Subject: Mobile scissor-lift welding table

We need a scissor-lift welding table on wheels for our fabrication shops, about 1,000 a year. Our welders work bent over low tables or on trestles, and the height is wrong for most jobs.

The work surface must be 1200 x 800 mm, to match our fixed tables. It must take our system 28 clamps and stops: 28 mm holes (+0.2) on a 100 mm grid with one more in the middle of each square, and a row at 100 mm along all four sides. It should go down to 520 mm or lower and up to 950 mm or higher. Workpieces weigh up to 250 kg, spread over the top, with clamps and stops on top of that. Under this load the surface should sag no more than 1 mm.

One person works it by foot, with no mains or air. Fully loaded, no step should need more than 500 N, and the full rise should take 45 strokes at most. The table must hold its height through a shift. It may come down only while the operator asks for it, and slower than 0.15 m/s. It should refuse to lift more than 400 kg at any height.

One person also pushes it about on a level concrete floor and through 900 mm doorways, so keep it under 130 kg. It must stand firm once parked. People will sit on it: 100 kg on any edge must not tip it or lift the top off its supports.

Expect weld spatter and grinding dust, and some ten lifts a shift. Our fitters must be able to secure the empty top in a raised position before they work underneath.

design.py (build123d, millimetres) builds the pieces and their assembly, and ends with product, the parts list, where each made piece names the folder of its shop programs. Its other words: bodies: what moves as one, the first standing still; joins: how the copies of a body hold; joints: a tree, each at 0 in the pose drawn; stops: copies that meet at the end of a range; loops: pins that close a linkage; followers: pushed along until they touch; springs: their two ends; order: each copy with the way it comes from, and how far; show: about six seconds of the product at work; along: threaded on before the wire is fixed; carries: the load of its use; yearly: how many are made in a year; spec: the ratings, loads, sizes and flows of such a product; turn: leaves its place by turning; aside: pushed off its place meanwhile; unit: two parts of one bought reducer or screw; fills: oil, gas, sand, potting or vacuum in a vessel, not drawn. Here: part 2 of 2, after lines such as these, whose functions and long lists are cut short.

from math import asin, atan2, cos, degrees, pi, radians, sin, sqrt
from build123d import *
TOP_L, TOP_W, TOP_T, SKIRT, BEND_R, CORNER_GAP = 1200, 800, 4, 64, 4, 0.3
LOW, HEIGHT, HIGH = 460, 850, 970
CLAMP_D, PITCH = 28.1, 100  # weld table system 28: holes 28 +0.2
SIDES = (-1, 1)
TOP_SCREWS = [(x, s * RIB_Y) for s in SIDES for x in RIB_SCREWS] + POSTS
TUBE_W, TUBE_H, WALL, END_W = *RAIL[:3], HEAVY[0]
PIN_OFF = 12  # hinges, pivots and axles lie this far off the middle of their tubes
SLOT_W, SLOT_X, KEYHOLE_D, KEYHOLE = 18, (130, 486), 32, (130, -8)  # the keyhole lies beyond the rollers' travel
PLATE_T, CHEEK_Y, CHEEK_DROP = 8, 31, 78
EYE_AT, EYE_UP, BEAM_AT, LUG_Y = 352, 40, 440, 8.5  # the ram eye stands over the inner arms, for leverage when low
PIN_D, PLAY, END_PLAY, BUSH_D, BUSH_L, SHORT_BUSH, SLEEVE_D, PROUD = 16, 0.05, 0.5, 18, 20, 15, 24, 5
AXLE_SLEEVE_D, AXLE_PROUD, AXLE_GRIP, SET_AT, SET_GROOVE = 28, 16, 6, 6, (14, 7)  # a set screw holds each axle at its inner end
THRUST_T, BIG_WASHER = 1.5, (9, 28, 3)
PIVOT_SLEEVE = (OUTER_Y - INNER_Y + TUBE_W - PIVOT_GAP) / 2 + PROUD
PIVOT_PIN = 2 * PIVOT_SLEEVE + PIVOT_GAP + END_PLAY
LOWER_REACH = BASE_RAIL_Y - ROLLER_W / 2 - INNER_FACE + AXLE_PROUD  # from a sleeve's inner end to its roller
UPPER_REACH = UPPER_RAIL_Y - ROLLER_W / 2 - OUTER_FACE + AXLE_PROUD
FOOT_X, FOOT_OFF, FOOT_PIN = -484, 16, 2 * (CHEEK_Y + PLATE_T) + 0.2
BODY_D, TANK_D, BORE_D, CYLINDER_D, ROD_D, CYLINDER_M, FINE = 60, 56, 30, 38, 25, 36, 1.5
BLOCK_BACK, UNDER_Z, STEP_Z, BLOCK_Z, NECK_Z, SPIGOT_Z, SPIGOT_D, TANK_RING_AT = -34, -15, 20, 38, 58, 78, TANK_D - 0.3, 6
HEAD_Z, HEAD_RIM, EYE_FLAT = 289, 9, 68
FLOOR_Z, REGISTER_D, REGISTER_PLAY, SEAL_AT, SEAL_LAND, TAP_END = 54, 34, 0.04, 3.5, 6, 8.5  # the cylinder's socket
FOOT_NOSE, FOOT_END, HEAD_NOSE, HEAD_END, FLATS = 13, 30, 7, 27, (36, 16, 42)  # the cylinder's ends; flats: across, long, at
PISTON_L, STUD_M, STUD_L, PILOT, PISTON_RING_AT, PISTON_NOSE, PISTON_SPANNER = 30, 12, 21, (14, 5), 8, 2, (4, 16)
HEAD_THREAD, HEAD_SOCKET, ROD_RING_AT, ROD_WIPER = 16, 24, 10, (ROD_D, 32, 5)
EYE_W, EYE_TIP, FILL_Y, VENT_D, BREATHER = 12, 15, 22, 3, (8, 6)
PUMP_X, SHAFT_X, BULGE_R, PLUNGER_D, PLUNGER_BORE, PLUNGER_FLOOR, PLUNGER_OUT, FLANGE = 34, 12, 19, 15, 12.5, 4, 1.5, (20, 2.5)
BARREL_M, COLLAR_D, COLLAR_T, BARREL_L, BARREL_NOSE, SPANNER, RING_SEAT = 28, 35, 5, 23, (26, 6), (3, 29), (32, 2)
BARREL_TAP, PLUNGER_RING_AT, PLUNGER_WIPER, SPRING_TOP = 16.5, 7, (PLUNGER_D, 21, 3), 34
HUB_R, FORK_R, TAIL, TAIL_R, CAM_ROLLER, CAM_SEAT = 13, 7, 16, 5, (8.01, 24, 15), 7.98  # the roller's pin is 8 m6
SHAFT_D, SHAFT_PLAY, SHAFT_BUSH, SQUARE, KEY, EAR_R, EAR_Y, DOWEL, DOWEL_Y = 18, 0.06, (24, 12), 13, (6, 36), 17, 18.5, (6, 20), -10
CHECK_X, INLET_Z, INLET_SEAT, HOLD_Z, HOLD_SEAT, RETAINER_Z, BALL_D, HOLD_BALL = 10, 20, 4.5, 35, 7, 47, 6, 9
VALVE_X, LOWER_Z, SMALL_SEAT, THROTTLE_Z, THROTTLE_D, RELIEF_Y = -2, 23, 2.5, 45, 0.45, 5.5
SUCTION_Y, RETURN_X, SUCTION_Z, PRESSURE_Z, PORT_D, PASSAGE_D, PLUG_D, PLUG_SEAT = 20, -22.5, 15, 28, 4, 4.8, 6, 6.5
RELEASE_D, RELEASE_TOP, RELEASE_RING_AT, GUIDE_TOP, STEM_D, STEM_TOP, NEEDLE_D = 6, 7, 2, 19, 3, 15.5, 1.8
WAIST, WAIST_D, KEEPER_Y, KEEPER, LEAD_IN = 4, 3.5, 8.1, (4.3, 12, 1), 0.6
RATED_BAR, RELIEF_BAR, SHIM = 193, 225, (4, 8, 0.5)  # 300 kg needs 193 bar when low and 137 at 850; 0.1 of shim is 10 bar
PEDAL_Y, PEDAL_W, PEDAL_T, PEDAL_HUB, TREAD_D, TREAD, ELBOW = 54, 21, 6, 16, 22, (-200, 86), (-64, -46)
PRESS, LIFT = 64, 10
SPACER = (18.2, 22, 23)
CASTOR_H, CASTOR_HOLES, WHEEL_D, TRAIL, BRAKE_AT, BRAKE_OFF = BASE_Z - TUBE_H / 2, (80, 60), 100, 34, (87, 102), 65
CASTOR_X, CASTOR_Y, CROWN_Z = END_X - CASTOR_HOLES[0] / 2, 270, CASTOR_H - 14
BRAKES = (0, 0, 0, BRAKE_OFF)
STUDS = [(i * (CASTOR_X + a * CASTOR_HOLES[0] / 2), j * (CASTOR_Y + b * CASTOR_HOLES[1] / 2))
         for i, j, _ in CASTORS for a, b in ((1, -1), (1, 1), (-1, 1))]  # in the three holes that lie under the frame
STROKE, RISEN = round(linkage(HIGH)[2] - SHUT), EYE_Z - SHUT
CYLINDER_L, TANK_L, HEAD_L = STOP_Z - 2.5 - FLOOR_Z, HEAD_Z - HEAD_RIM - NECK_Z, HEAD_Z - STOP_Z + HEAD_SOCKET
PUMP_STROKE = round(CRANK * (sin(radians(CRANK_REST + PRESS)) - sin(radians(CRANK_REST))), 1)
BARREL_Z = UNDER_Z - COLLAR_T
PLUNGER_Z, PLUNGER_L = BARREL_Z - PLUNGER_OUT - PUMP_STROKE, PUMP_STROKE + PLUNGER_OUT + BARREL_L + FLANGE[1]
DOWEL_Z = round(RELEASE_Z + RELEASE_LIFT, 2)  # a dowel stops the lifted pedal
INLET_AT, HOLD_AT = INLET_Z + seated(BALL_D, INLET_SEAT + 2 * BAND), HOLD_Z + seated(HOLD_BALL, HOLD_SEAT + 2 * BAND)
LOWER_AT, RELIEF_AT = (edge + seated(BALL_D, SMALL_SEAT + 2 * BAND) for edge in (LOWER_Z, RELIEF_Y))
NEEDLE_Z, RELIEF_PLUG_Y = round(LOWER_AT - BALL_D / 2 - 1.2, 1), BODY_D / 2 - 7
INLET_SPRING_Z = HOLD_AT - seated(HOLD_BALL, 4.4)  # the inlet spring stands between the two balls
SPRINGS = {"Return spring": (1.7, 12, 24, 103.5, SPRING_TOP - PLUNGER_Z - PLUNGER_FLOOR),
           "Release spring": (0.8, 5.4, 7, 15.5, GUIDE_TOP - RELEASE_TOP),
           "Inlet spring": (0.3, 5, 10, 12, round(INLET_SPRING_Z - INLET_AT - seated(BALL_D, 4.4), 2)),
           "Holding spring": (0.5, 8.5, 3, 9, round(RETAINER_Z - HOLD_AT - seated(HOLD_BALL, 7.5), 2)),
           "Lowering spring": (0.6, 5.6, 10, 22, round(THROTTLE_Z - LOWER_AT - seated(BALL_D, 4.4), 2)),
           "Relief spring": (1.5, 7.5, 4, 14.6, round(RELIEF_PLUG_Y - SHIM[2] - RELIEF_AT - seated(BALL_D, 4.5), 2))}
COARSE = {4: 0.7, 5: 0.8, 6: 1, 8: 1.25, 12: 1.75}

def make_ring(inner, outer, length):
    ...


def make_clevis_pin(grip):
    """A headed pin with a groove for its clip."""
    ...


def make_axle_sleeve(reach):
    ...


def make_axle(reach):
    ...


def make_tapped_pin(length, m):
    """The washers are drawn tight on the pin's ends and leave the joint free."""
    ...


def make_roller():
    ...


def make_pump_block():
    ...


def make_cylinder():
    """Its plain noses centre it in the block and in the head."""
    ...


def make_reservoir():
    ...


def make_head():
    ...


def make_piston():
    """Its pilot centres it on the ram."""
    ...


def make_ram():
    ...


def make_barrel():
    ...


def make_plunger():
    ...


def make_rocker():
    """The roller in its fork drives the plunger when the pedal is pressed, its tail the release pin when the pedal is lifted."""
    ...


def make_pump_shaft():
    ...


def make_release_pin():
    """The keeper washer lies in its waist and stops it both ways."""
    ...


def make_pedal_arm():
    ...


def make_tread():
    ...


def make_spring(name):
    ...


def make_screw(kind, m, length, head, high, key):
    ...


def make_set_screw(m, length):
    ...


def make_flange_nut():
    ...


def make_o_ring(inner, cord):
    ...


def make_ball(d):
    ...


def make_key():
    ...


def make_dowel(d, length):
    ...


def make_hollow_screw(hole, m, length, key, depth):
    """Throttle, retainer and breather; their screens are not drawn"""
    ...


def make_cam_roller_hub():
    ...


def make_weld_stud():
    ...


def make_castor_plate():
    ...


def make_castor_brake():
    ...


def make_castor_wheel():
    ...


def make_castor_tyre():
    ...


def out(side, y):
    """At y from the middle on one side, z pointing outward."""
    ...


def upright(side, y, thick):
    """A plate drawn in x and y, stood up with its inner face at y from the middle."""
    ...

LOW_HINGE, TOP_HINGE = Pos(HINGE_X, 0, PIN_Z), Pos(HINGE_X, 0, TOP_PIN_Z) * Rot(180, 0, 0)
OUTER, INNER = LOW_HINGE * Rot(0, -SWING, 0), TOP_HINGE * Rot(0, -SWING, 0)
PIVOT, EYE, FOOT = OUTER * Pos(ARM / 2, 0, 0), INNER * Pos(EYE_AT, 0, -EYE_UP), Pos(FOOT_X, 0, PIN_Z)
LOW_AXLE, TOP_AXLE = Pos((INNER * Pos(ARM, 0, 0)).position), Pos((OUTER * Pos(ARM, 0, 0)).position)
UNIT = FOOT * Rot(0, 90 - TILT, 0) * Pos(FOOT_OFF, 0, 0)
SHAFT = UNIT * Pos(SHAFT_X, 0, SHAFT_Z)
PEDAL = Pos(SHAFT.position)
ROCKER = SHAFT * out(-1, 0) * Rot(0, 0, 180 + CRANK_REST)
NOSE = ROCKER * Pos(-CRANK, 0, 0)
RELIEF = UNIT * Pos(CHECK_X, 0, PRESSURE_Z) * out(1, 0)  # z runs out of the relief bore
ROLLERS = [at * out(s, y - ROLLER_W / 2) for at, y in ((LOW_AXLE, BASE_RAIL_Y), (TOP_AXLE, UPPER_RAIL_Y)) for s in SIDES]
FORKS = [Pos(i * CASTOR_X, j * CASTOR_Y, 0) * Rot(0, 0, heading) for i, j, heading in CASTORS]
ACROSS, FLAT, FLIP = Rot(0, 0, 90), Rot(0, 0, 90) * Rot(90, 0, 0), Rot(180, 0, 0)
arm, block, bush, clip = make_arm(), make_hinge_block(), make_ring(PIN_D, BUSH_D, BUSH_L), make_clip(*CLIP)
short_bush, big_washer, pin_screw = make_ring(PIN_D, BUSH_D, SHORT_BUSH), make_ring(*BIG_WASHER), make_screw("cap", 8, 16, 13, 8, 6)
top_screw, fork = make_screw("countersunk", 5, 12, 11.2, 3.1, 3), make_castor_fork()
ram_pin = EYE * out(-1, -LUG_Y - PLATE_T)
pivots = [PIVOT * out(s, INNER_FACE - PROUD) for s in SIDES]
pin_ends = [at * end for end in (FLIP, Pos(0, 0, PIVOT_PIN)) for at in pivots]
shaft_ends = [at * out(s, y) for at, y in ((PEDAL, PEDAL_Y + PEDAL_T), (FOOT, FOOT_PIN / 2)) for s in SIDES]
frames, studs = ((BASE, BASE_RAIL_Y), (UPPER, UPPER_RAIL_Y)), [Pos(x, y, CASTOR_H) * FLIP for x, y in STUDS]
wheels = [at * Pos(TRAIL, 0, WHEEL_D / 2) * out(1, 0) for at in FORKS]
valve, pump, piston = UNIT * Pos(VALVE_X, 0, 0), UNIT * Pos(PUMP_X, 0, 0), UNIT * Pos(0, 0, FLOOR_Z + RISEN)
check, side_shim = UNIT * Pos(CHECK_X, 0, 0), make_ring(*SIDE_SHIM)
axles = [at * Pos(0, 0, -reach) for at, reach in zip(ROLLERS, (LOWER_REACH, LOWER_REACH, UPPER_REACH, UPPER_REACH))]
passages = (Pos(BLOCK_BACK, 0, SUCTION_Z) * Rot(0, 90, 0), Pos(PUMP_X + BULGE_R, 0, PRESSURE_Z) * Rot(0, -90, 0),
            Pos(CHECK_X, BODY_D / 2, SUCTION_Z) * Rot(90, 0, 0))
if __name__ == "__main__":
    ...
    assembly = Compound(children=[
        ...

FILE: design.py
        *[at * Pos(0, 0, PIVOT_SLEEVE + THRUST_T) * side_shim for at in pivots],  # Pivot shim
        *[at * make_tapped_pin(PIVOT_PIN, 8) for at in pivots],  # Pivot pin
        *[at * big_washer for at in pin_ends],  # Pivot washer
        *[at * Pos(0, 0, BIG_WASHER[2]) * pin_screw for at in pin_ends],  # Pivot screw
        *[at * make_axle_sleeve(LOWER_REACH) for at in axles[:2]],  # Lower sleeve
        *[at * make_axle_sleeve(UPPER_REACH) for at in axles[2:]],  # Upper sleeve
        *[at * make_axle(LOWER_REACH) for at in axles[:2]],  # Lower axle
        *[at * make_axle(UPPER_REACH) for at in axles[2:]],  # Upper axle
        *[at * Pos(SET_GROOVE[0] / 2 + 8, 0, SET_AT) * Rot(0, 90, 0) * make_set_screw(6, 8) for at in axles],  # Axle screw
        *[at * make_roller() for at in ROLLERS],  # Roller
        *[at * bush for at in ROLLERS],  # Roller bush
        UNIT * make_pump_block(),  # Pump block-1
        *[FOOT * out(s, BODY_D / 2 - BUSH_L) * bush for s in SIDES],  # Foot bush
        FOOT * out(1, -FOOT_PIN / 2) * make_tapped_pin(FOOT_PIN, 6),  # Foot pin-1
        UNIT * Pos(0, 0, FLOOR_Z + SEAL_AT) * make_o_ring(REGISTER_D, 1.5),  # Cylinder seal-1
        UNIT * Pos(0, 0, FLOOR_Z) * make_cylinder(),  # Cylinder-1
        UNIT * Pos(0, 0, NECK_Z) * make_reservoir(),  # Reservoir-1
        *[UNIT * Pos(0, 0, z) * make_o_ring(52, 2.5) for z in (NECK_Z + TANK_RING_AT, HEAD_Z - HEAD_RIM - TANK_RING_AT)],  # Reservoir seal
        check * Pos(0, SUCTION_Y, SPIGOT_Z - PLUG_D) * make_ring(PASSAGE_D, PLUG_D + 0.08, 20),  # Strainer-1
        UNIT * Pos(0, 0, HEAD_Z - HEAD_L) * make_head(),  # Head-1
        UNIT * Pos(0, 0, HEAD_Z - ROD_RING_AT) * make_o_ring(ROD_D, 2.5),  # Rod seal-1
        UNIT * Pos(0, 0, HEAD_Z - ROD_WIPER[2]) * make_ring(*ROD_WIPER),  # Rod wiper-1
        UNIT * Pos(0, FILL_Y, HEAD_Z - BREATHER[1]) * make_hollow_screw(3, *BREATHER, 4, 3),  # Filler screw-1
        piston * make_piston(),  # Piston-1
        piston * Pos(0, 0, PISTON_RING_AT) * make_o_ring(25, 3),  # Piston seal-1
        piston * Pos(0, 0, PISTON_L) * make_ram(),  # Ram-1
        EYE * out(1, -EYE_W / 2) * make_ring(PIN_D, BUSH_D, EYE_W),  # Ram bush-1
        ram_pin * make_clevis_pin(2 * (LUG_Y + PLATE_T)),  # Ram pin-1
        ram_pin * Pos(0, 0, 2 * (LUG_Y + PLATE_T) + END_PLAY) * clip,  # Ram clip-1
        pump * Pos(0, 0, BARREL_Z) * make_barrel(),  # Barrel-1
        pump * Pos(0, 0, UNDER_Z + RING_SEAT[1] / 2) * make_o_ring(27, 2.5),  # Barrel seal-1
        pump * Pos(0, 0, BARREL_Z + PLUNGER_RING_AT) * make_o_ring(PLUNGER_D, 2.5),  # Plunger seal-1
        pump * Pos(0, 0, BARREL_Z) * make_ring(*PLUNGER_WIPER),  # Plunger wiper-1
        pump * Pos(0, 0, PLUNGER_Z) * make_plunger(),  # Plunger-1
        pump * Pos(0, 0, PLUNGER_Z + PLUNGER_FLOOR) * make_spring("Return spring"),  # Return spring-1
        valve * make_release_pin(),  # Release pin-1
        valve * Pos(0, 0, RELEASE_RING_AT) * make_o_ring(3.5, 1.5),  # Release seal-1
        valve * Pos(0, 0, RELEASE_TOP) * make_spring("Release spring"),  # Release spring-1
        valve * Pos(0, KEEPER_Y, UNDER_Z) * FLIP * make_ring(*KEEPER),  # Keeper washer-1
        valve * Pos(0, KEEPER_Y, UNDER_Z - KEEPER[2]) * FLIP * make_screw("cap", 4, 8, 7, 4, 3),  # Keeper screw-1
        valve * Pos(0, DOWEL_Y, DOWEL_Z) * make_dowel(*DOWEL),  # Stop dowel-1
        valve * Pos(0, 0, LOWER_AT) * make_ball(BALL_D),  # Lowering ball-1
        valve * Pos(0, 0, THROTTLE_Z) * FLIP * make_spring("Lowering spring"),  # Lowering spring-1
        valve * Pos(0, 0, THROTTLE_Z) * make_hollow_screw(THROTTLE_D, 8, 8, 4, 6.5),  # Throttle screw-1
        check * Pos(0, 0, INLET_AT) * make_ball(BALL_D),  # Inlet ball-1
        check * Pos(0, 0, INLET_SPRING_Z) * FLIP * make_spring("Inlet spring"),  # Inlet spring-1
        check * Pos(0, 0, HOLD_AT) * make_ball(HOLD_BALL),  # Holding ball-1
        check * Pos(0, 0, RETAINER_Z) * FLIP * make_spring("Holding spring"),  # Holding spring-1
        check * Pos(0, 0, RETAINER_Z) * make_hollow_screw(5, 12, 6, 6, 6),  # Retainer screw-1
        RELIEF * Pos(0, 0, RELIEF_AT) * make_ball(BALL_D),  # Relief ball-1
        RELIEF * Pos(0, 0, RELIEF_PLUG_Y - SHIM[2]) * FLIP * make_spring("Relief spring"),  # Relief spring-1
        RELIEF * Pos(0, 0, RELIEF_PLUG_Y) * FLIP * make_ring(*SHIM),  # Relief shim-1
        RELIEF * Pos(0, 0, BODY_D / 2) * make_ring(10.2, 14, 1),  # Relief seal-1
        RELIEF * Pos(0, 0, BODY_D / 2 + 1) * make_screw("cap", 10, 8, 14, 3, 5),  # Relief plug-1
        *[UNIT * at * make_dowel(PLUG_D + 0.03, PLUG_D) for at in passages],  # Passage plug
        ROCKER * make_pump_shaft(),  # Pump shaft-1
        ROCKER * make_key(),  # Key-1
        ROCKER * make_rocker(),  # Rocker-1
        NOSE * Pos(0, 0, -18) * make_dowel(CAM_ROLLER[0], 36),  # Cam pin-1
        NOSE * Pos(0, 0, -CAM_ROLLER[2] / 2) * make_cam_roller_hub(),  # Cam roller hub-1
        NOSE * Pos(0, 0, -7) * make_ring(12.1, CAM_ROLLER[1], 14),  # Cam roller-1
        *[SHAFT * out(s, EAR_Y) * make_ring(SHAFT_D, *SHAFT_BUSH) for s in SIDES],  # Shaft bush
        *[SHAFT * out(s, PEDAL_Y - SPACER[2]) * make_ring(*SPACER) for s in SIDES],  # Pedal spacer
        *[PEDAL * upright(s, PEDAL_Y, PEDAL_T) * make_pedal_arm() for s in SIDES],  # Pedal arm
        *[at * make_ring(6.6, 22, 2) for at in shaft_ends],  # End washer
        *[at * Pos(0, 0, 2) * make_screw("button", 6, 16, 10.5, 3.3, 4) for at in shaft_ends],  # End screw
        PEDAL * Pos(TREAD[0], 0, TREAD[1]) * out(1, 0) * make_tread(),  # Tread-1
        *[PEDAL * Pos(TREAD[0], 0, TREAD[1]) * out(s, PEDAL_Y + PEDAL_T) * make_screw("button", 8, 20, 14, 4.4, 5) for s in SIDES],  # Tread screw
        *[Pos(at.position) * make_castor_plate() for at in FORKS],  # Castor plate
        *[at * fork for at in FORKS],  # Castor fork
        *[at * Pos(BRAKE_AT[0], 0, BRAKE_AT[1]) * Rot(0, -off, 0) * make_castor_brake() for at, off in zip(FORKS, BRAKES)],  # Castor brake
        *[at * make_castor_wheel() for at in wheels],  # Castor wheel
        *[at * make_castor_tyre() for at in wheels],  # Castor tyre
        *[at * make_weld_stud() for at in studs],  # Castor stud
        *[at * Pos(0, 0, 3) * make_flange_nut() for at in studs],  # Castor nut
    ])


def n(piece, *numbers):
    return [f"{piece}-{i}" for i in numbers or (1,)]


def every(count, *pieces):
    return [f"{piece}-{i + 1}" for piece in pieces for i in range(count)]


def way(place, *direction):
    return [round(v, 6) for v in (place * Pos(*direction)).position - place.position]


def put(copies, source, travel=60):
    return {"put": [copies] if isinstance(copies, str) else copies, "from": source, "travel": travel}


def each(source, travel, *pieces):
    return [put(f"{piece}-1", source, travel) for piece in pieces]


def pair(piece, first=1, travel=40, inside=False):
    """A front and a rear copy, each from its own side, or from the middle."""
    return [put(f"{piece}-{first + i}", [0, -s if inside else s, 0], travel) for i, s in enumerate(SIDES)]


def group(name, first, *steps):
    return {"group": name, "steps": [{"put": first}, *steps]}


def hinge(name, on, moves, place, axis=(0, -1, 0), **more):
    return {"name": name, "type": "hinge", "on": on, "moves": moves, "at": place.position, "axis": axis, **more}


def slide(moves, place, low, high, **more):
    return {"name": moves, "type": "slide", "on": "unit", "moves": moves, "at": place.position, "axis": RAM_UP, "range": [low, high], **more}


def made(material, finish, *pieces):
    return {piece: {"folder": piece.lower().replace(" ", "_"), "material": material, "finish": finish} for piece in pieces}


def bought(name, material, finish, *pieces, **more):
    return {piece: {"bought": name, "material": material, "finish": finish, **more} for piece in pieces}


def thread(male, d, pitch, z0, z1, x=0):
    return {"male": male, "d": d, "pitch": pitch, "from": [x, 0, z0], "to": [x, 0, z1]}


def on_unit(x, z):
    return (UNIT * Pos(x, 0, z)).position


UP, DOWN, RIGHT, LEFT, FRONT, REAR = [0, 0, 1], [0, 0, -1], [1, 0, 0], [-1, 0, 0], [0, -1, 0], [0, 1, 0]
RAM_UP, RAM_DOWN, PUMP_SIDE, RETURN_SIDE = way(UNIT, *UP), way(UNIT, *DOWN), way(UNIT, *RIGHT), way(UNIT, *LEFT)
S235, S355, ALLOY = "mild steel S235", "structural steel S355", "alloy steel 42CrMo4"  # the alloy is bought quenched and tempered
GREY, BLACK, ZINC = "#4a4b4d paint", "#161616 paint", "zinc steel"
CASTOR = "swivel castor 100 x 32 with total lock, 150 kg, plate holes 11 at 80 x 60"
LOWER_LIFT = NEEDLE_Z + WAIST - KEEPER[2] - LOWER_AT + BALL_D / 2
TO_KEYHOLE = KEYHOLE[0] - LOW_AXLE.position.X
KEYHOLE_PATHS = [[[TO_KEYHOLE, 0, 0], [0, 0, up * (PIN_OFF + KEYHOLE[1])], [0, -s * TUBE_W, 0], [0, 0, up * 80]] for up in (1, -1) for s in SIDES]
PER_STROKE = 0.9 * PUMP_STROKE * (PLUNGER_D / BORE_D) ** 2  # ram travel for nine tenths of a stroke, when low
CASTOR_PARTS = ("Castor plate", "Castor fork", "Castor brake", "Castor wheel", "Castor tyre")
SWUNG = {copy: [-22, -22, -3] for copy in every(4, *CASTOR_PARTS[1:])}

pieces = {
    **made(S235, "#6c6c6c phosphated steel", "Top"),
    **made(S235, GREY, "Rib", "Post", "Grip", "Rail bar"),
    **made(S355, GREY, "Left rail", "Right rail", "Prop rail", "Upper end tube", "Base hinge tube", "Core bar", "Base end tube", "Cheek", "Pedal stop",
           "Hinge block", "Arm", "Outer cross tube", "Inner cross tube", "Ram beam", "Ram lug", "Pivot sleeve", "Lower sleeve", "Upper sleeve"),
    **made("steel C45", ZINC, "Hinge pin", "Ram pin", "Roller"),
    **made(ALLOY, ZINC, "Pivot pin", "Foot pin", "Lower axle", "Upper axle"),
    **made(ALLOY, BLACK, "Pedal arm"),
    **made(S355, BLACK, "Pump block", "Reservoir"),
    **made(S355, "steel", "Cylinder"),
    **made("ductile iron", BLACK, "Head"),
    **made("ductile iron", "blackened steel", "Piston", "Barrel"),
    **made("steel C45", "chrome", "Ram"),
    **made("case-hardening steel 16MnCr5", "chrome", "Plunger"),
    **made(ALLOY, "blackened steel", "Pump shaft", "Rocker"),
    **made("bearing steel 100Cr6", "steel", "Release pin"),
    **made("aluminium 6061-T6", "#303030 anodised aluminium", "Tread"),
    **made("spring steel", "steel", *SPRINGS),
    "Top screw": {"bought": "ISO10642 M5x12", "finish": ZINC}, "Pivot screw": {"bought": "ISO4762 M8x16", "finish": ZINC},
    **{piece: {"bought": name} for name, users in {
        "ISO4762 M4x8": ["Keeper screw"], "ISO4026 M6x8": ["Axle screw"], "ISO7380 M6x16": ["End screw"], "ISO7380 M8x20": ["Tread screw"],
        "DIN6799 12": ["Hinge clip", "Ram clip"], "BALL 6": ["Inlet ball", "Lowering ball", "Relief ball"], "BALL 9": ["Holding ball"]}.items() for piece in users},
    **{piece: {"bought": f"ORING {size}", "material": "rubber NBR"} for piece, size in {
        "Reservoir seal": "52x2.5", "Rod seal": "25x2.5", "Barrel seal": "27x2.5", "Release seal": "3.5x1.5", "Cylinder seal": "34x1.5"}.items()},
    # the two seals that slide under pressure are polyurethane of 90 Shore A, against extrusion
    "Piston seal": {"bought": "ORING 25x3", "material": "rubber PU"}, "Plunger seal": {"bought": "ORING 15x2.5", "material": "rubber PU"},
    # the PTFE-lined parts are bronze on a steel back
    **bought("PTFE-lined wrapped bush 16 x 18 x 20", "phosphor bronze", "bronze", "Hinge bush", "Foot bush", "Roller bush"),
    **bought("PTFE-lined wrapped bush 16 x 18 x 15", "phosphor bronze", "bronze", "Pivot bush"),
    **bought("PTFE-lined wrapped bush 16 x 18 x 12", "phosphor bronze", "bronze", "Ram bush"),
    **bought("sintered bronze bush 18 x 24 x 12", "sintered bronze", "bronze", "Shaft bush"),
    **bought("PTFE-lined thrust washer 16 x 30 x 1.5", "phosphor bronze", "bronze", "Thrust washer"),
    **bought("large washer DIN 440 M8", S235, ZINC, "Pivot washer"),
    **bought("large washer DIN 440 M6", S235, ZINC, "End washer"),
    **bought("weld stud ISO 13918 PT M8 x 15, unplated", S235, "steel", "Castor stud", threads=[thread(True, 8, COARSE[8], 15, 1.5)]),
    **bought("serrated flange nut DIN 6923 M8", "bolt steel 23MnB4", ZINC, "Castor nut", threads=[thread(False, 8, COARSE[8], 0, 8)]),
    **bought("large washer DIN 9021 M4", S235, ZINC, "Keeper washer"),
    **bought("copper sealing ring DIN 7603 10 x 14 x 1", "copper", "copper", "Relief seal"),
    **bought("press-in rod wiper 25 x 32 x 5", "rubber PU", "black rubber", "Rod wiper"),
    **bought("press-in rod wiper 15 x 21 x 3", "rubber NBR", "black rubber", "Plunger wiper"),
    **bought("breather plug M8x1 with sintered filter", "brass C360", "brass", "Filler screw", threads=[thread(True, BREATHER[0], 1, 0, BREATHER[1])]),
    **bought("thimble strainer 6 x 20, mesh 0.2", "stainless steel 304", "steel", "Strainer"),
    **bought("needle track roller NATV 8 PP, 8 x 24 x 15", "bearing steel 100Cr6", "steel", "Cam roller", "Cam roller hub"),
    **bought("hardened dowel pin ISO 8734 8 m6 x 36", "bearing steel 100Cr6", "steel", "Cam pin"),
    **bought("spacer sleeve 18.2 x 22 x 23", "PA6", "black plastic", "Pedal spacer"),
    **bought("ball lock pin 10 x 60", "stainless steel 17-4PH", "steel", "Prop pin"),
    **bought("shim ring DIN 988 16 x 22 x 1.5", "steel DC01", "steel", "Hinge shim", "Pivot shim"),
    **bought("screw plug DIN 908 M10x1", "steel C45", "blackened steel", "Relief plug", threads=[thread(True, 10, 1, 0, -8)]),
    # the orifice keeps the loaded descent under 0.15 m/s
    **bought("orifice screw M8x1 x 8, bore 0.45, with 0.15 screen", "steel C45", "steel", "Throttle screw", threads=[thread(True, 8, 1, 0, 8)]),
    **bought("hollow lock screw M12 x 6", "steel C45", "steel", "Retainer screw", threads=[thread(True, 12, COARSE[12], 0, 6)]),
    **bought("shim ring DIN 988 4 x 8 x 0.5", "steel DC01", "steel", "Relief shim"),
    **bought("grooved pin ISO 8740 6 x 20", "free-cutting steel 11SMnPb30", "steel", "Stop dowel"),
    **bought("expander sealing plug 6, 450 bar", "steel C45", "blackened steel", "Passage plug"),
    **bought("parallel key DIN 6885 A 6 x 6 x 36", "steel C45", "steel", "Key"),
    **bought("ribbed tube plug 60 x 40, wall 3", "LDPE", "#2a2a2a plastic", "Upper cap"),
    **bought("ribbed tube plug 60 x 40, wall 4", "LDPE", "#2a2a2a plastic", "Base cap"),
    **bought(CASTOR, "steel DC01", ZINC, "Castor plate", grams=220),
    **bought(CASTOR, "steel DC01", ZINC, "Castor fork", grams=350),
    **bought(CASTOR, "steel DC01", ZINC, "Castor brake", grams=40),
    **bought(CASTOR, "PP", "#b4bec2 plastic", "Castor wheel", grams=110),
    **bought(CASTOR, "TPU", "#7c8084 plastic", "Castor tyre", grams=80),
}
for name, threads in {
    "Pump block": [thread(False, CYLINDER_M, FINE, SPIGOT_Z, FLOOR_Z + TAP_END), thread(False, BARREL_M, FINE, UNDER_Z, UNDER_Z + BARREL_TAP, PUMP_X)],
    "Cylinder": [thread(True, CYLINDER_M, FINE, FOOT_NOSE, FOOT_END - 3),
                 thread(True, CYLINDER_M, FINE, CYLINDER_L - HEAD_NOSE, CYLINDER_L - HEAD_END + 3)],
    "Head": [thread(False, CYLINDER_M, FINE, 0, HEAD_THREAD - 2.5)],
    "Barrel": [thread(True, BARREL_M, FINE, BARREL_L - BARREL_NOSE[1], COLLAR_T + 3)],
    "Piston": [thread(True, STUD_M, COARSE[STUD_M], PISTON_L + STUD_L, PISTON_L + PILOT[1] + 4)],
    "Ram": [thread(False, STUD_M, COARSE[STUD_M], PILOT[1] + 1, STUD_L + 5)],
}.items():
    pieces[name]["threads"] = threads

UPPER_RAILS = ["Left rail-2", "Prop rail-1"]
WELDS = [  # MAG fillet welds in jigs, the core bar by plug welds, the studs by stud gun; beads are not drawn
    (n("Castor stud", 1, 2, 4, 5), n("Base hinge tube")), (n("Castor stud", 7, 8, 10, 11), n("Base end tube")),
    (n("Castor stud", 6, 9), n("Left rail")), (n("Castor stud", 3, 12), n("Right rail")),
    (every(1, "Left rail", "Right rail"), every(1, "Base hinge tube", "Base end tube")),
    *[(n("Rail bar", i), [rail]) for i, rail in enumerate(["Right rail-1", "Left rail-1"] + UPPER_RAILS, 1)],
    (every(2, "Cheek", "Hinge block") + n("Core bar"), n("Base hinge tube")),
    *[(n("Pedal stop", i), n("Cheek", i)) for i in (1, 2)],
    (UPPER_RAILS + every(2, "Rib"), every(2, "Upper end tube")),
    (n("Hinge block", 3, 4) + n("Post", 1, 2) + n("Grip"), n("Upper end tube", 1)),
    (n("Post", 3, 4), n("Upper end tube", 2)),
    (every(2, "Outer cross tube"), n("Arm", 1, 2)),
    (every(1, "Inner cross tube", "Ram beam"), n("Arm", 3, 4)),
    (every(2, "Ram lug"), n("Ram beam")),
    *[(n("Pivot sleeve", i + 2) + n("Upper sleeve", i), n("Arm", i)) for i in (1, 2)],
    *[(n("Pivot sleeve", i) + n("Lower sleeve", i), n("Arm", i + 2)) for i in (1, 2)],
]
# Bushes, wipers, caps and the stop dowel are sold oversize and drawn as fitted; the passage plugs are expanded by their ball
PRESSED = [
    *zip(every(4, "Hinge bush", "Roller bush"), every(4, "Hinge block", "Roller")),
    *zip(every(8, "Pivot bush"), sorted(2 * every(4, "Pivot sleeve"))),
    *zip(every(4, "Upper cap", "Base cap"), n("Upper end tube", 1, 1, 2, 2) + n("Base hinge tube", 1, 1) + n("Base end tube", 1, 1)),
    *[(copy, "Pump block-1") for copy in every(1, "Stop dowel", "Strainer") + every(2, "Foot bush", "Shaft bush") + every(3, "Passage plug")],
    ("Ram bush-1", "Ram-1"), ("Cam pin-1", "Rocker-1"), ("Rod wiper-1", "Head-1"), ("Plunger wiper-1", "Barrel-1"),
]

product = {
    "name": "Mobile scissor-lift welding table",
    "yearly": 1000,
    "pieces": pieces,
    "bodies": {
        "base": ["Base hinge tube-1"],
        "outer": every(2, "Arm", "Outer cross tube", "Upper sleeve", "Upper axle", "Hinge pin", "Hinge clip", "Pivot shim")
        + n("Pivot sleeve", 3, 4) + n("Pivot bush", 5, 6, 7, 8) + n("Axle screw", 3, 4),
        "inner": n("Arm", 3, 4) + n("Hinge pin", 3, 4) + n("Hinge clip", 3, 4) + every(1, "Inner cross tube", "Ram beam", "Ram pin", "Ram clip")
        + every(2, "Ram lug", "Pivot sleeve", "Pivot pin", "Thrust washer", "Lower sleeve", "Lower axle", "Axle screw")
        + every(4, "Pivot bush", "Pivot washer", "Pivot screw"),
        "table": UPPER_RAILS + every(1, "Top", "Grip", "Prop pin") + every(2, "Rib", "Upper end tube") + n("Hinge shim", 3, 4)
        + every(4, "Post", "Upper cap") + every(len(TOP_SCREWS), "Top screw") + n("Rail bar", 3, 4) + n("Hinge block", 3, 4) + n("Hinge bush", 3, 4),
        "unit": every(1, "Pump block", "Cylinder seal", "Cylinder", "Reservoir", "Head", "Rod seal", "Rod wiper", "Filler screw", "Strainer",
                      "Barrel", "Barrel seal", "Plunger seal", "Plunger wiper", "Keeper washer", "Keeper screw", "Throttle screw", "Retainer screw",
                      "Relief ball", "Relief seal", "Relief plug", "Relief shim", "Stop dowel", "Relief spring", "Holding spring", "Release spring",
                      "Lowering spring") + every(2, "Foot bush", "Shaft bush", "Reservoir seal") + every(3, "Passage plug"),
        "ram": every(1, "Ram", "Piston", "Piston seal", "Ram bush"),
        "pedal": every(1, "Pump shaft", "Key", "Rocker", "Cam pin", "Cam roller hub", "Tread")
        + every(2, "Pedal arm", "Pedal spacer", "End washer", "End screw", "Tread screw"),
        "cam roller": ["Cam roller-1"],
        "plunger": ["Plunger-1", "Return spring-1"],
        "release": ["Release pin-1", "Release seal-1"],
        "lowering valve": ["Lowering ball-1"],
        "inlet valve": ["Inlet ball-1", "Inlet spring-1"],
        "holding valve": ["Holding ball-1"],
        **{f"{body} {i}": [f"{piece}-{i}" for piece in parts] for i in (1, 2, 3, 4) for body, parts in {
            "roller": ("Roller", "Roller bush"), "fork": ["Castor fork"], "brake": ["Castor brake"], "wheel": CASTOR_PARTS[3:]}.items()},
    },
    "joins": [[a, b, "weld"] for some, others in WELDS for a in some for b in others] + [[a, b, "press"] for a, b in PRESSED]
    + [["Prop pin-1", "Prop rail-1", "snap"]],
    "joints": [
        # the ram stands on the oil that the seated holding and lowering balls trap, not on friction
        slide("ram", UNIT, -RISEN, STROKE - RISEN, holds_by=["Holding ball-1", "Pump block-1"]),
        hinge("base hinge", "base", "outer", LOW_HINGE),
        hinge("centre pivot", "outer", "inner", PIVOT),
        hinge("table hinge", "inner", "table", TOP_HINGE),
        hinge("unit foot", "base", "unit", FOOT),
        # the return spring lifts the pedal; it works at every height, and its stroke is longest with the table down
        hinge("pedal", "unit", "pedal", SHAFT, range=[-LIFT, PRESS], after={"ram": -RISEN}, holds_by="hand"),
        hinge("cam roller", "pedal", "cam roller", NOSE),
        slide("plunger", UNIT * Pos(PUMP_X, 0, 0), 0, PUMP_STROKE),
        slide("release", UNIT * Pos(VALVE_X, 0, 0), 0, WAIST - KEEPER[2]),
        slide("lowering valve", UNIT * Pos(VALVE_X, 0, LOWER_AT), 0, LOWER_LIFT),
        slide("inlet valve", UNIT * Pos(CHECK_X, 0, INLET_AT), 0, 1, holds_by="load"),
        slide("holding valve", UNIT * Pos(CHECK_X, 0, HOLD_AT), 0, 1, holds_by="load"),
        *[hinge(f"roller {i}", frame, f"roller {i}", at) for i, (frame, at) in enumerate(zip(("inner", "inner", "outer", "outer"), ROLLERS), 1)],
        *[joint for i, (at, off) in enumerate(zip(FORKS, BRAKES), 1) for joint in (
            hinge(f"swivel {i}", "base", f"fork {i}", at * Pos(0, 0, CROWN_Z), UP),
            hinge(f"wheel {i}", f"fork {i}", f"wheel {i}", at * Pos(TRAIL, 0, WHEEL_D / 2), way(at, 0, 1, 0)),
            hinge(f"brake {i}", f"fork {i}", f"brake {i}", at * Pos(BRAKE_AT[0], 0, BRAKE_AT[1]), way(at, *FRONT),
                  range=[-off, BRAKE_OFF - off], holds_by=[f"Castor brake-{i}", f"Castor fork-{i}"]))],
    ],
    "loops": [
        {"between": ["ram", "inner"], "at": EYE.position, "axis": FRONT},
        {"between": ["base", "inner"], "type": "slot", "at": LOW_AXLE.position, "axis": FRONT, "along": RIGHT},
        {"between": ["table", "outer"], "type": "slot", "at": TOP_AXLE.position, "axis": FRONT, "along": RIGHT},
    ],
    "stops": [{"joint": joint, "at": at, "between": every(1, a, b)} for joint, at, a, b in (
        ("ram", -RISEN, "Piston", "Pump block"), ("ram", STROKE - RISEN, "Piston", "Head"),
        ("pedal", PRESS, "Pedal arm", "Pedal stop"), ("pedal", -LIFT, "Rocker", "Stop dowel"))],
    # in pumping, the oil lifts the inlet and holding balls in turn and drives the ram
    "followers": [{"joint": joint, "between": every(1, a, b), "toward": -1} for joint, a, b in (
        ("plunger", "Plunger", "Cam roller"), ("release", "Release pin", "Rocker"), ("lowering valve", "Lowering ball", "Release pin"))],
    "springs": [{"copy": f"{name}-1", "from": [over, on_unit(x, z)], "to": [body, on_unit(x, z - SPRINGS[name][4])]} for name, over, body, x, z in (
        ("Return spring", "unit", "plunger", PUMP_X, SPRING_TOP), ("Release spring", "unit", "release", VALVE_X, GUIDE_TOP),
        ("Lowering spring", "unit", "lowering valve", VALVE_X, THROTTLE_Z), ("Holding spring", "unit", "holding valve", CHECK_X, RETAINER_Z),
        ("Inlet spring", "holding valve", "inlet valve", CHECK_X, INLET_SPRING_Z))],
    "order": [  # each frame is welded and coated before its bushes go in; screws, barrel and piston stud get threadlocker, but not the filler
        # base
        group("hinge tube", n("Base hinge tube"), put("Core bar-1", FRONT, 500)),
        *[group(f"cheek {i}", n("Cheek", i), put(n("Pedal stop", i), [0, s, 0])) for i, s in enumerate(SIDES, 1)],
        {"put": every(1, "Left rail", "Right rail")}, put("@hinge tube", LEFT), put("Base end tube-1", RIGHT), put(n("Rail bar", 1, 2), UP),
        put("@cheek 1", RIGHT), put("@cheek 2", RIGHT), put(every(2, "Hinge block"), RIGHT),
        put(every(len(STUDS), "Castor stud"), DOWN), *pair("Hinge bush", inside=True),
        # upper frame
        *[group(f"roller {i}", n("Roller", i), put(n("Roller bush", i), FRONT)) for i in (1, 2, 3, 4)],
        group("upper frame", UPPER_RAILS, put("Upper end tube-1", LEFT), put("Upper end tube-2", RIGHT),
              put(n("Hinge block", 3, 4), RIGHT), put("Grip-1", LEFT), put(n("Rail bar", 3, 4) + every(2, "Rib") + every(4, "Post"), UP),
              *pair("Hinge bush", 3, inside=True), *[{"put": [f"@roller {i}"], "path": KEYHOLE_PATHS[i - 1]} for i in (3, 4)],
              put("Prop pin-1", DOWN, 80)),
        # scissor
        group("outer frame", every(2, "Outer cross tube"), *pair("Arm"), *pair("Pivot sleeve", 3, 60), *pair("Upper sleeve", 1, 60),
              *[put(n("Pivot bush", *ends), [0, s, 0], 30) for s, ends in zip(SIDES, ((6, 7), (5, 8)))]),
        group("inner frame", every(1, "Ram beam", "Inner cross tube"), put(every(2, "Ram lug"), way(INNER, *LEFT)),
              *pair("Arm", 3), *pair("Pivot sleeve", 1, 60), *pair("Lower sleeve", 1, 60),
              *[put(n("Pivot bush", *ends), [0, s, 0], 30) for s, ends in zip(SIDES, ((2, 3), (1, 4)))]),
        group("scissor", ["@outer frame"], put("@inner frame", way(INNER, *RIGHT), 700), put(every(2, "Thrust washer"), UP),
              put(every(2, "Pivot shim"), UP), *pair("Pivot pin", 1, 110), *pair("Pivot washer", inside=True), *pair("Pivot screw", inside=True),
              *pair("Pivot washer", 3), *pair("Pivot screw", 3),
              # joined upside down on the bench, so that the upper rollers lie on their tracks, in line with the slots
              put("@upper frame", UP, 200), put(n("Hinge shim", 3, 4), UP), *pair("Hinge pin", 3, inside=True), put(n("Hinge clip", 3, 4), RIGHT, 30),
              *[{"put": n("Upper axle", i), "path": [[0, -s * 105, 0], [100, 0, -100], [400, 0, 0]]} for i, s in enumerate(SIDES, 1)],
              put(n("Axle screw", 3, 4), RIGHT, 30)),
        *[{"put": [f"@roller {i}"], "path": KEYHOLE_PATHS[i - 1]} for i in (1, 2)],
        put("@scissor", UP, 200), put(every(2, "Hinge shim"), DOWN), *pair("Hinge pin", inside=True), put(every(2, "Hinge clip"), RIGHT, 30),
        *[{"put": n("Lower axle", i), "path": [[0, -s * 175, 0], [0, 0, -100]]} for i, s in enumerate(SIDES, 1)],
        put(every(2, "Axle screw"), RIGHT, 30),
        # castors
        *[put([f"{part}-{i}" for part in CASTOR_PARTS], DOWN) for i in (1, 2, 3, 4)],
        {**put(n("Castor nut", 3, 7, 11), DOWN, 13), "aside": SWUNG}, put(n("Castor nut", 1, 2, 4, 5, 6, 8, 9, 10, 12), DOWN),
        # hydraulic unit
        group("release", n("Release pin"), *each(RAM_UP, 30, "Release seal", "Release spring")),
        group("pump", n("Barrel"), put("Plunger wiper-1", RAM_DOWN), *each(RAM_UP, 70, "Plunger seal", "Barrel seal", "Plunger", "Return spring")),
        group("head", n("Head"), *each(RAM_UP, 60, "Rod seal", "Rod wiper"), put("Reservoir seal-2", RAM_DOWN)),
        group("ram", n("Ram"), put("Ram bush-1", FRONT), put("@head", RAM_DOWN, 130), *each(RAM_DOWN, 30, "Piston", "Piston seal")),
        group("shaft", n("Pump shaft"), put("Key-1", way(ROCKER, *RIGHT))),
        group("rocker", n("Rocker"), put(every(1, "Cam roller hub", "Cam roller"), way(ROCKER, *LEFT)), put("Cam pin-1", FRONT)),
        group("unit", n("Pump block"), put("Passage plug-1", RETURN_SIDE), put("Passage plug-2", PUMP_SIDE), put("Passage plug-3", REAR),
              *pair("Foot bush"), *each(REAR, 40, "Relief ball", "Relief spring", "Relief shim", "Relief seal", "Relief plug"),
              put("Stop dowel-1", RAM_DOWN), put("@release", RAM_DOWN, 80), put("Keeper washer-1", REAR, 3),
              put("Keeper screw-1", RAM_DOWN), put("@pump", RAM_DOWN, 110),
              put("@rocker", RAM_DOWN), put("@shaft", FRONT, 110), *pair("Shaft bush", 1, 60),
              *each(RAM_UP, 70, "Inlet ball", "Inlet spring", "Holding ball", "Holding spring", "Retainer screw", "Lowering ball",
                    "Lowering spring", "Throttle screw", "Cylinder seal", "Reservoir seal", "Cylinder", "Strainer"),
              put("Reservoir-1", RAM_UP, 260), put("@ram", RAM_UP, 200), put("Filler screw-1", RAM_UP)),  # vacuum-filled with the ram in
        {"put": ["@unit"], "turn": {"at": FOOT.position, "axis": FRONT, "angle": 12}, "path": [[10, 0, -11], [55, 0, 0], [0, 0, 800]]},
        {"put": ["Foot pin-1"], "path": [[0, -90, 0], [0, 0, 80], [-200, 0, 0]]}, *pair("End washer", 3), *pair("End screw", 3),
        put("Ram pin-1", FRONT), put("Ram clip-1", way(INNER, *LEFT)),
        *pair("Pedal spacer"), *pair("Pedal arm"), *pair("End washer"), *pair("End screw"), put("Tread-1", LEFT), *pair("Tread screw"),
        # top and caps
        *pair("Base cap"), *pair("Base cap", 3), *pair("Upper cap"), *pair("Upper cap", 3),
        put("Top-1", UP, 100), put(every(len(TOP_SCREWS), "Top screw"), UP),
    ],
    "show": [
        {"move": {"pedal": -LIFT}, "seconds": 0.3}, {"move": {"ram": -RISEN}, "seconds": 1.5}, {"move": {"pedal": 0}, "seconds": 0.2},
        *[step for i in (1, 2, 3) for step in ({"move": {"pedal": 0.9 * PRESS, "ram": i * PER_STROKE - RISEN}, "seconds": 0.4},
                                               {"move": {"pedal": 0}, "seconds": 0.25})],
        *[step for i in range(1, 7) for step in ({"move": {"pedal": 28, "ram": i * STROKE / 6 - RISEN}, "seconds": 0.25},
                                                 {"move": {"pedal": 0}, "seconds": 0.15})],
    ],
    "carries": [{"on": ["Top-1"], "newtons": 2943}],
    "fills": [{"in": "Reservoir-1", "of": "mineral oil", "litres": 0.18}],

    "spec": {
        "size": [None, TOP_W, HEIGHT], "grams": 119700,
        "mates": [["Top-1", "weld table 28", [PITCH / 2, PITCH / 2, HEIGHT], UP]],
        "work": [{"drive": "pedal", "by": "foot", "out": "plunger", "travel": PUMP_STROKE, "newtons": round(RATED_BAR / 10 * pi * PLUNGER_D**2 / 4)}],
        "loads": [{"in": "Cylinder-1", "bar": RELIEF_BAR}],
        "flows": [{"of": "mineral oil", "bar": RELIEF_BAR, "in": on_unit(0, FLOOR_Z + 10), "out": on_unit(RETURN_X, SPIGOT_Z + 10),
                   "open": {"pedal": -LIFT, "ram": 0}, "shut": {"pedal": 0, "ram": 0}, "bore": THROTTLE_D}],
    },
}
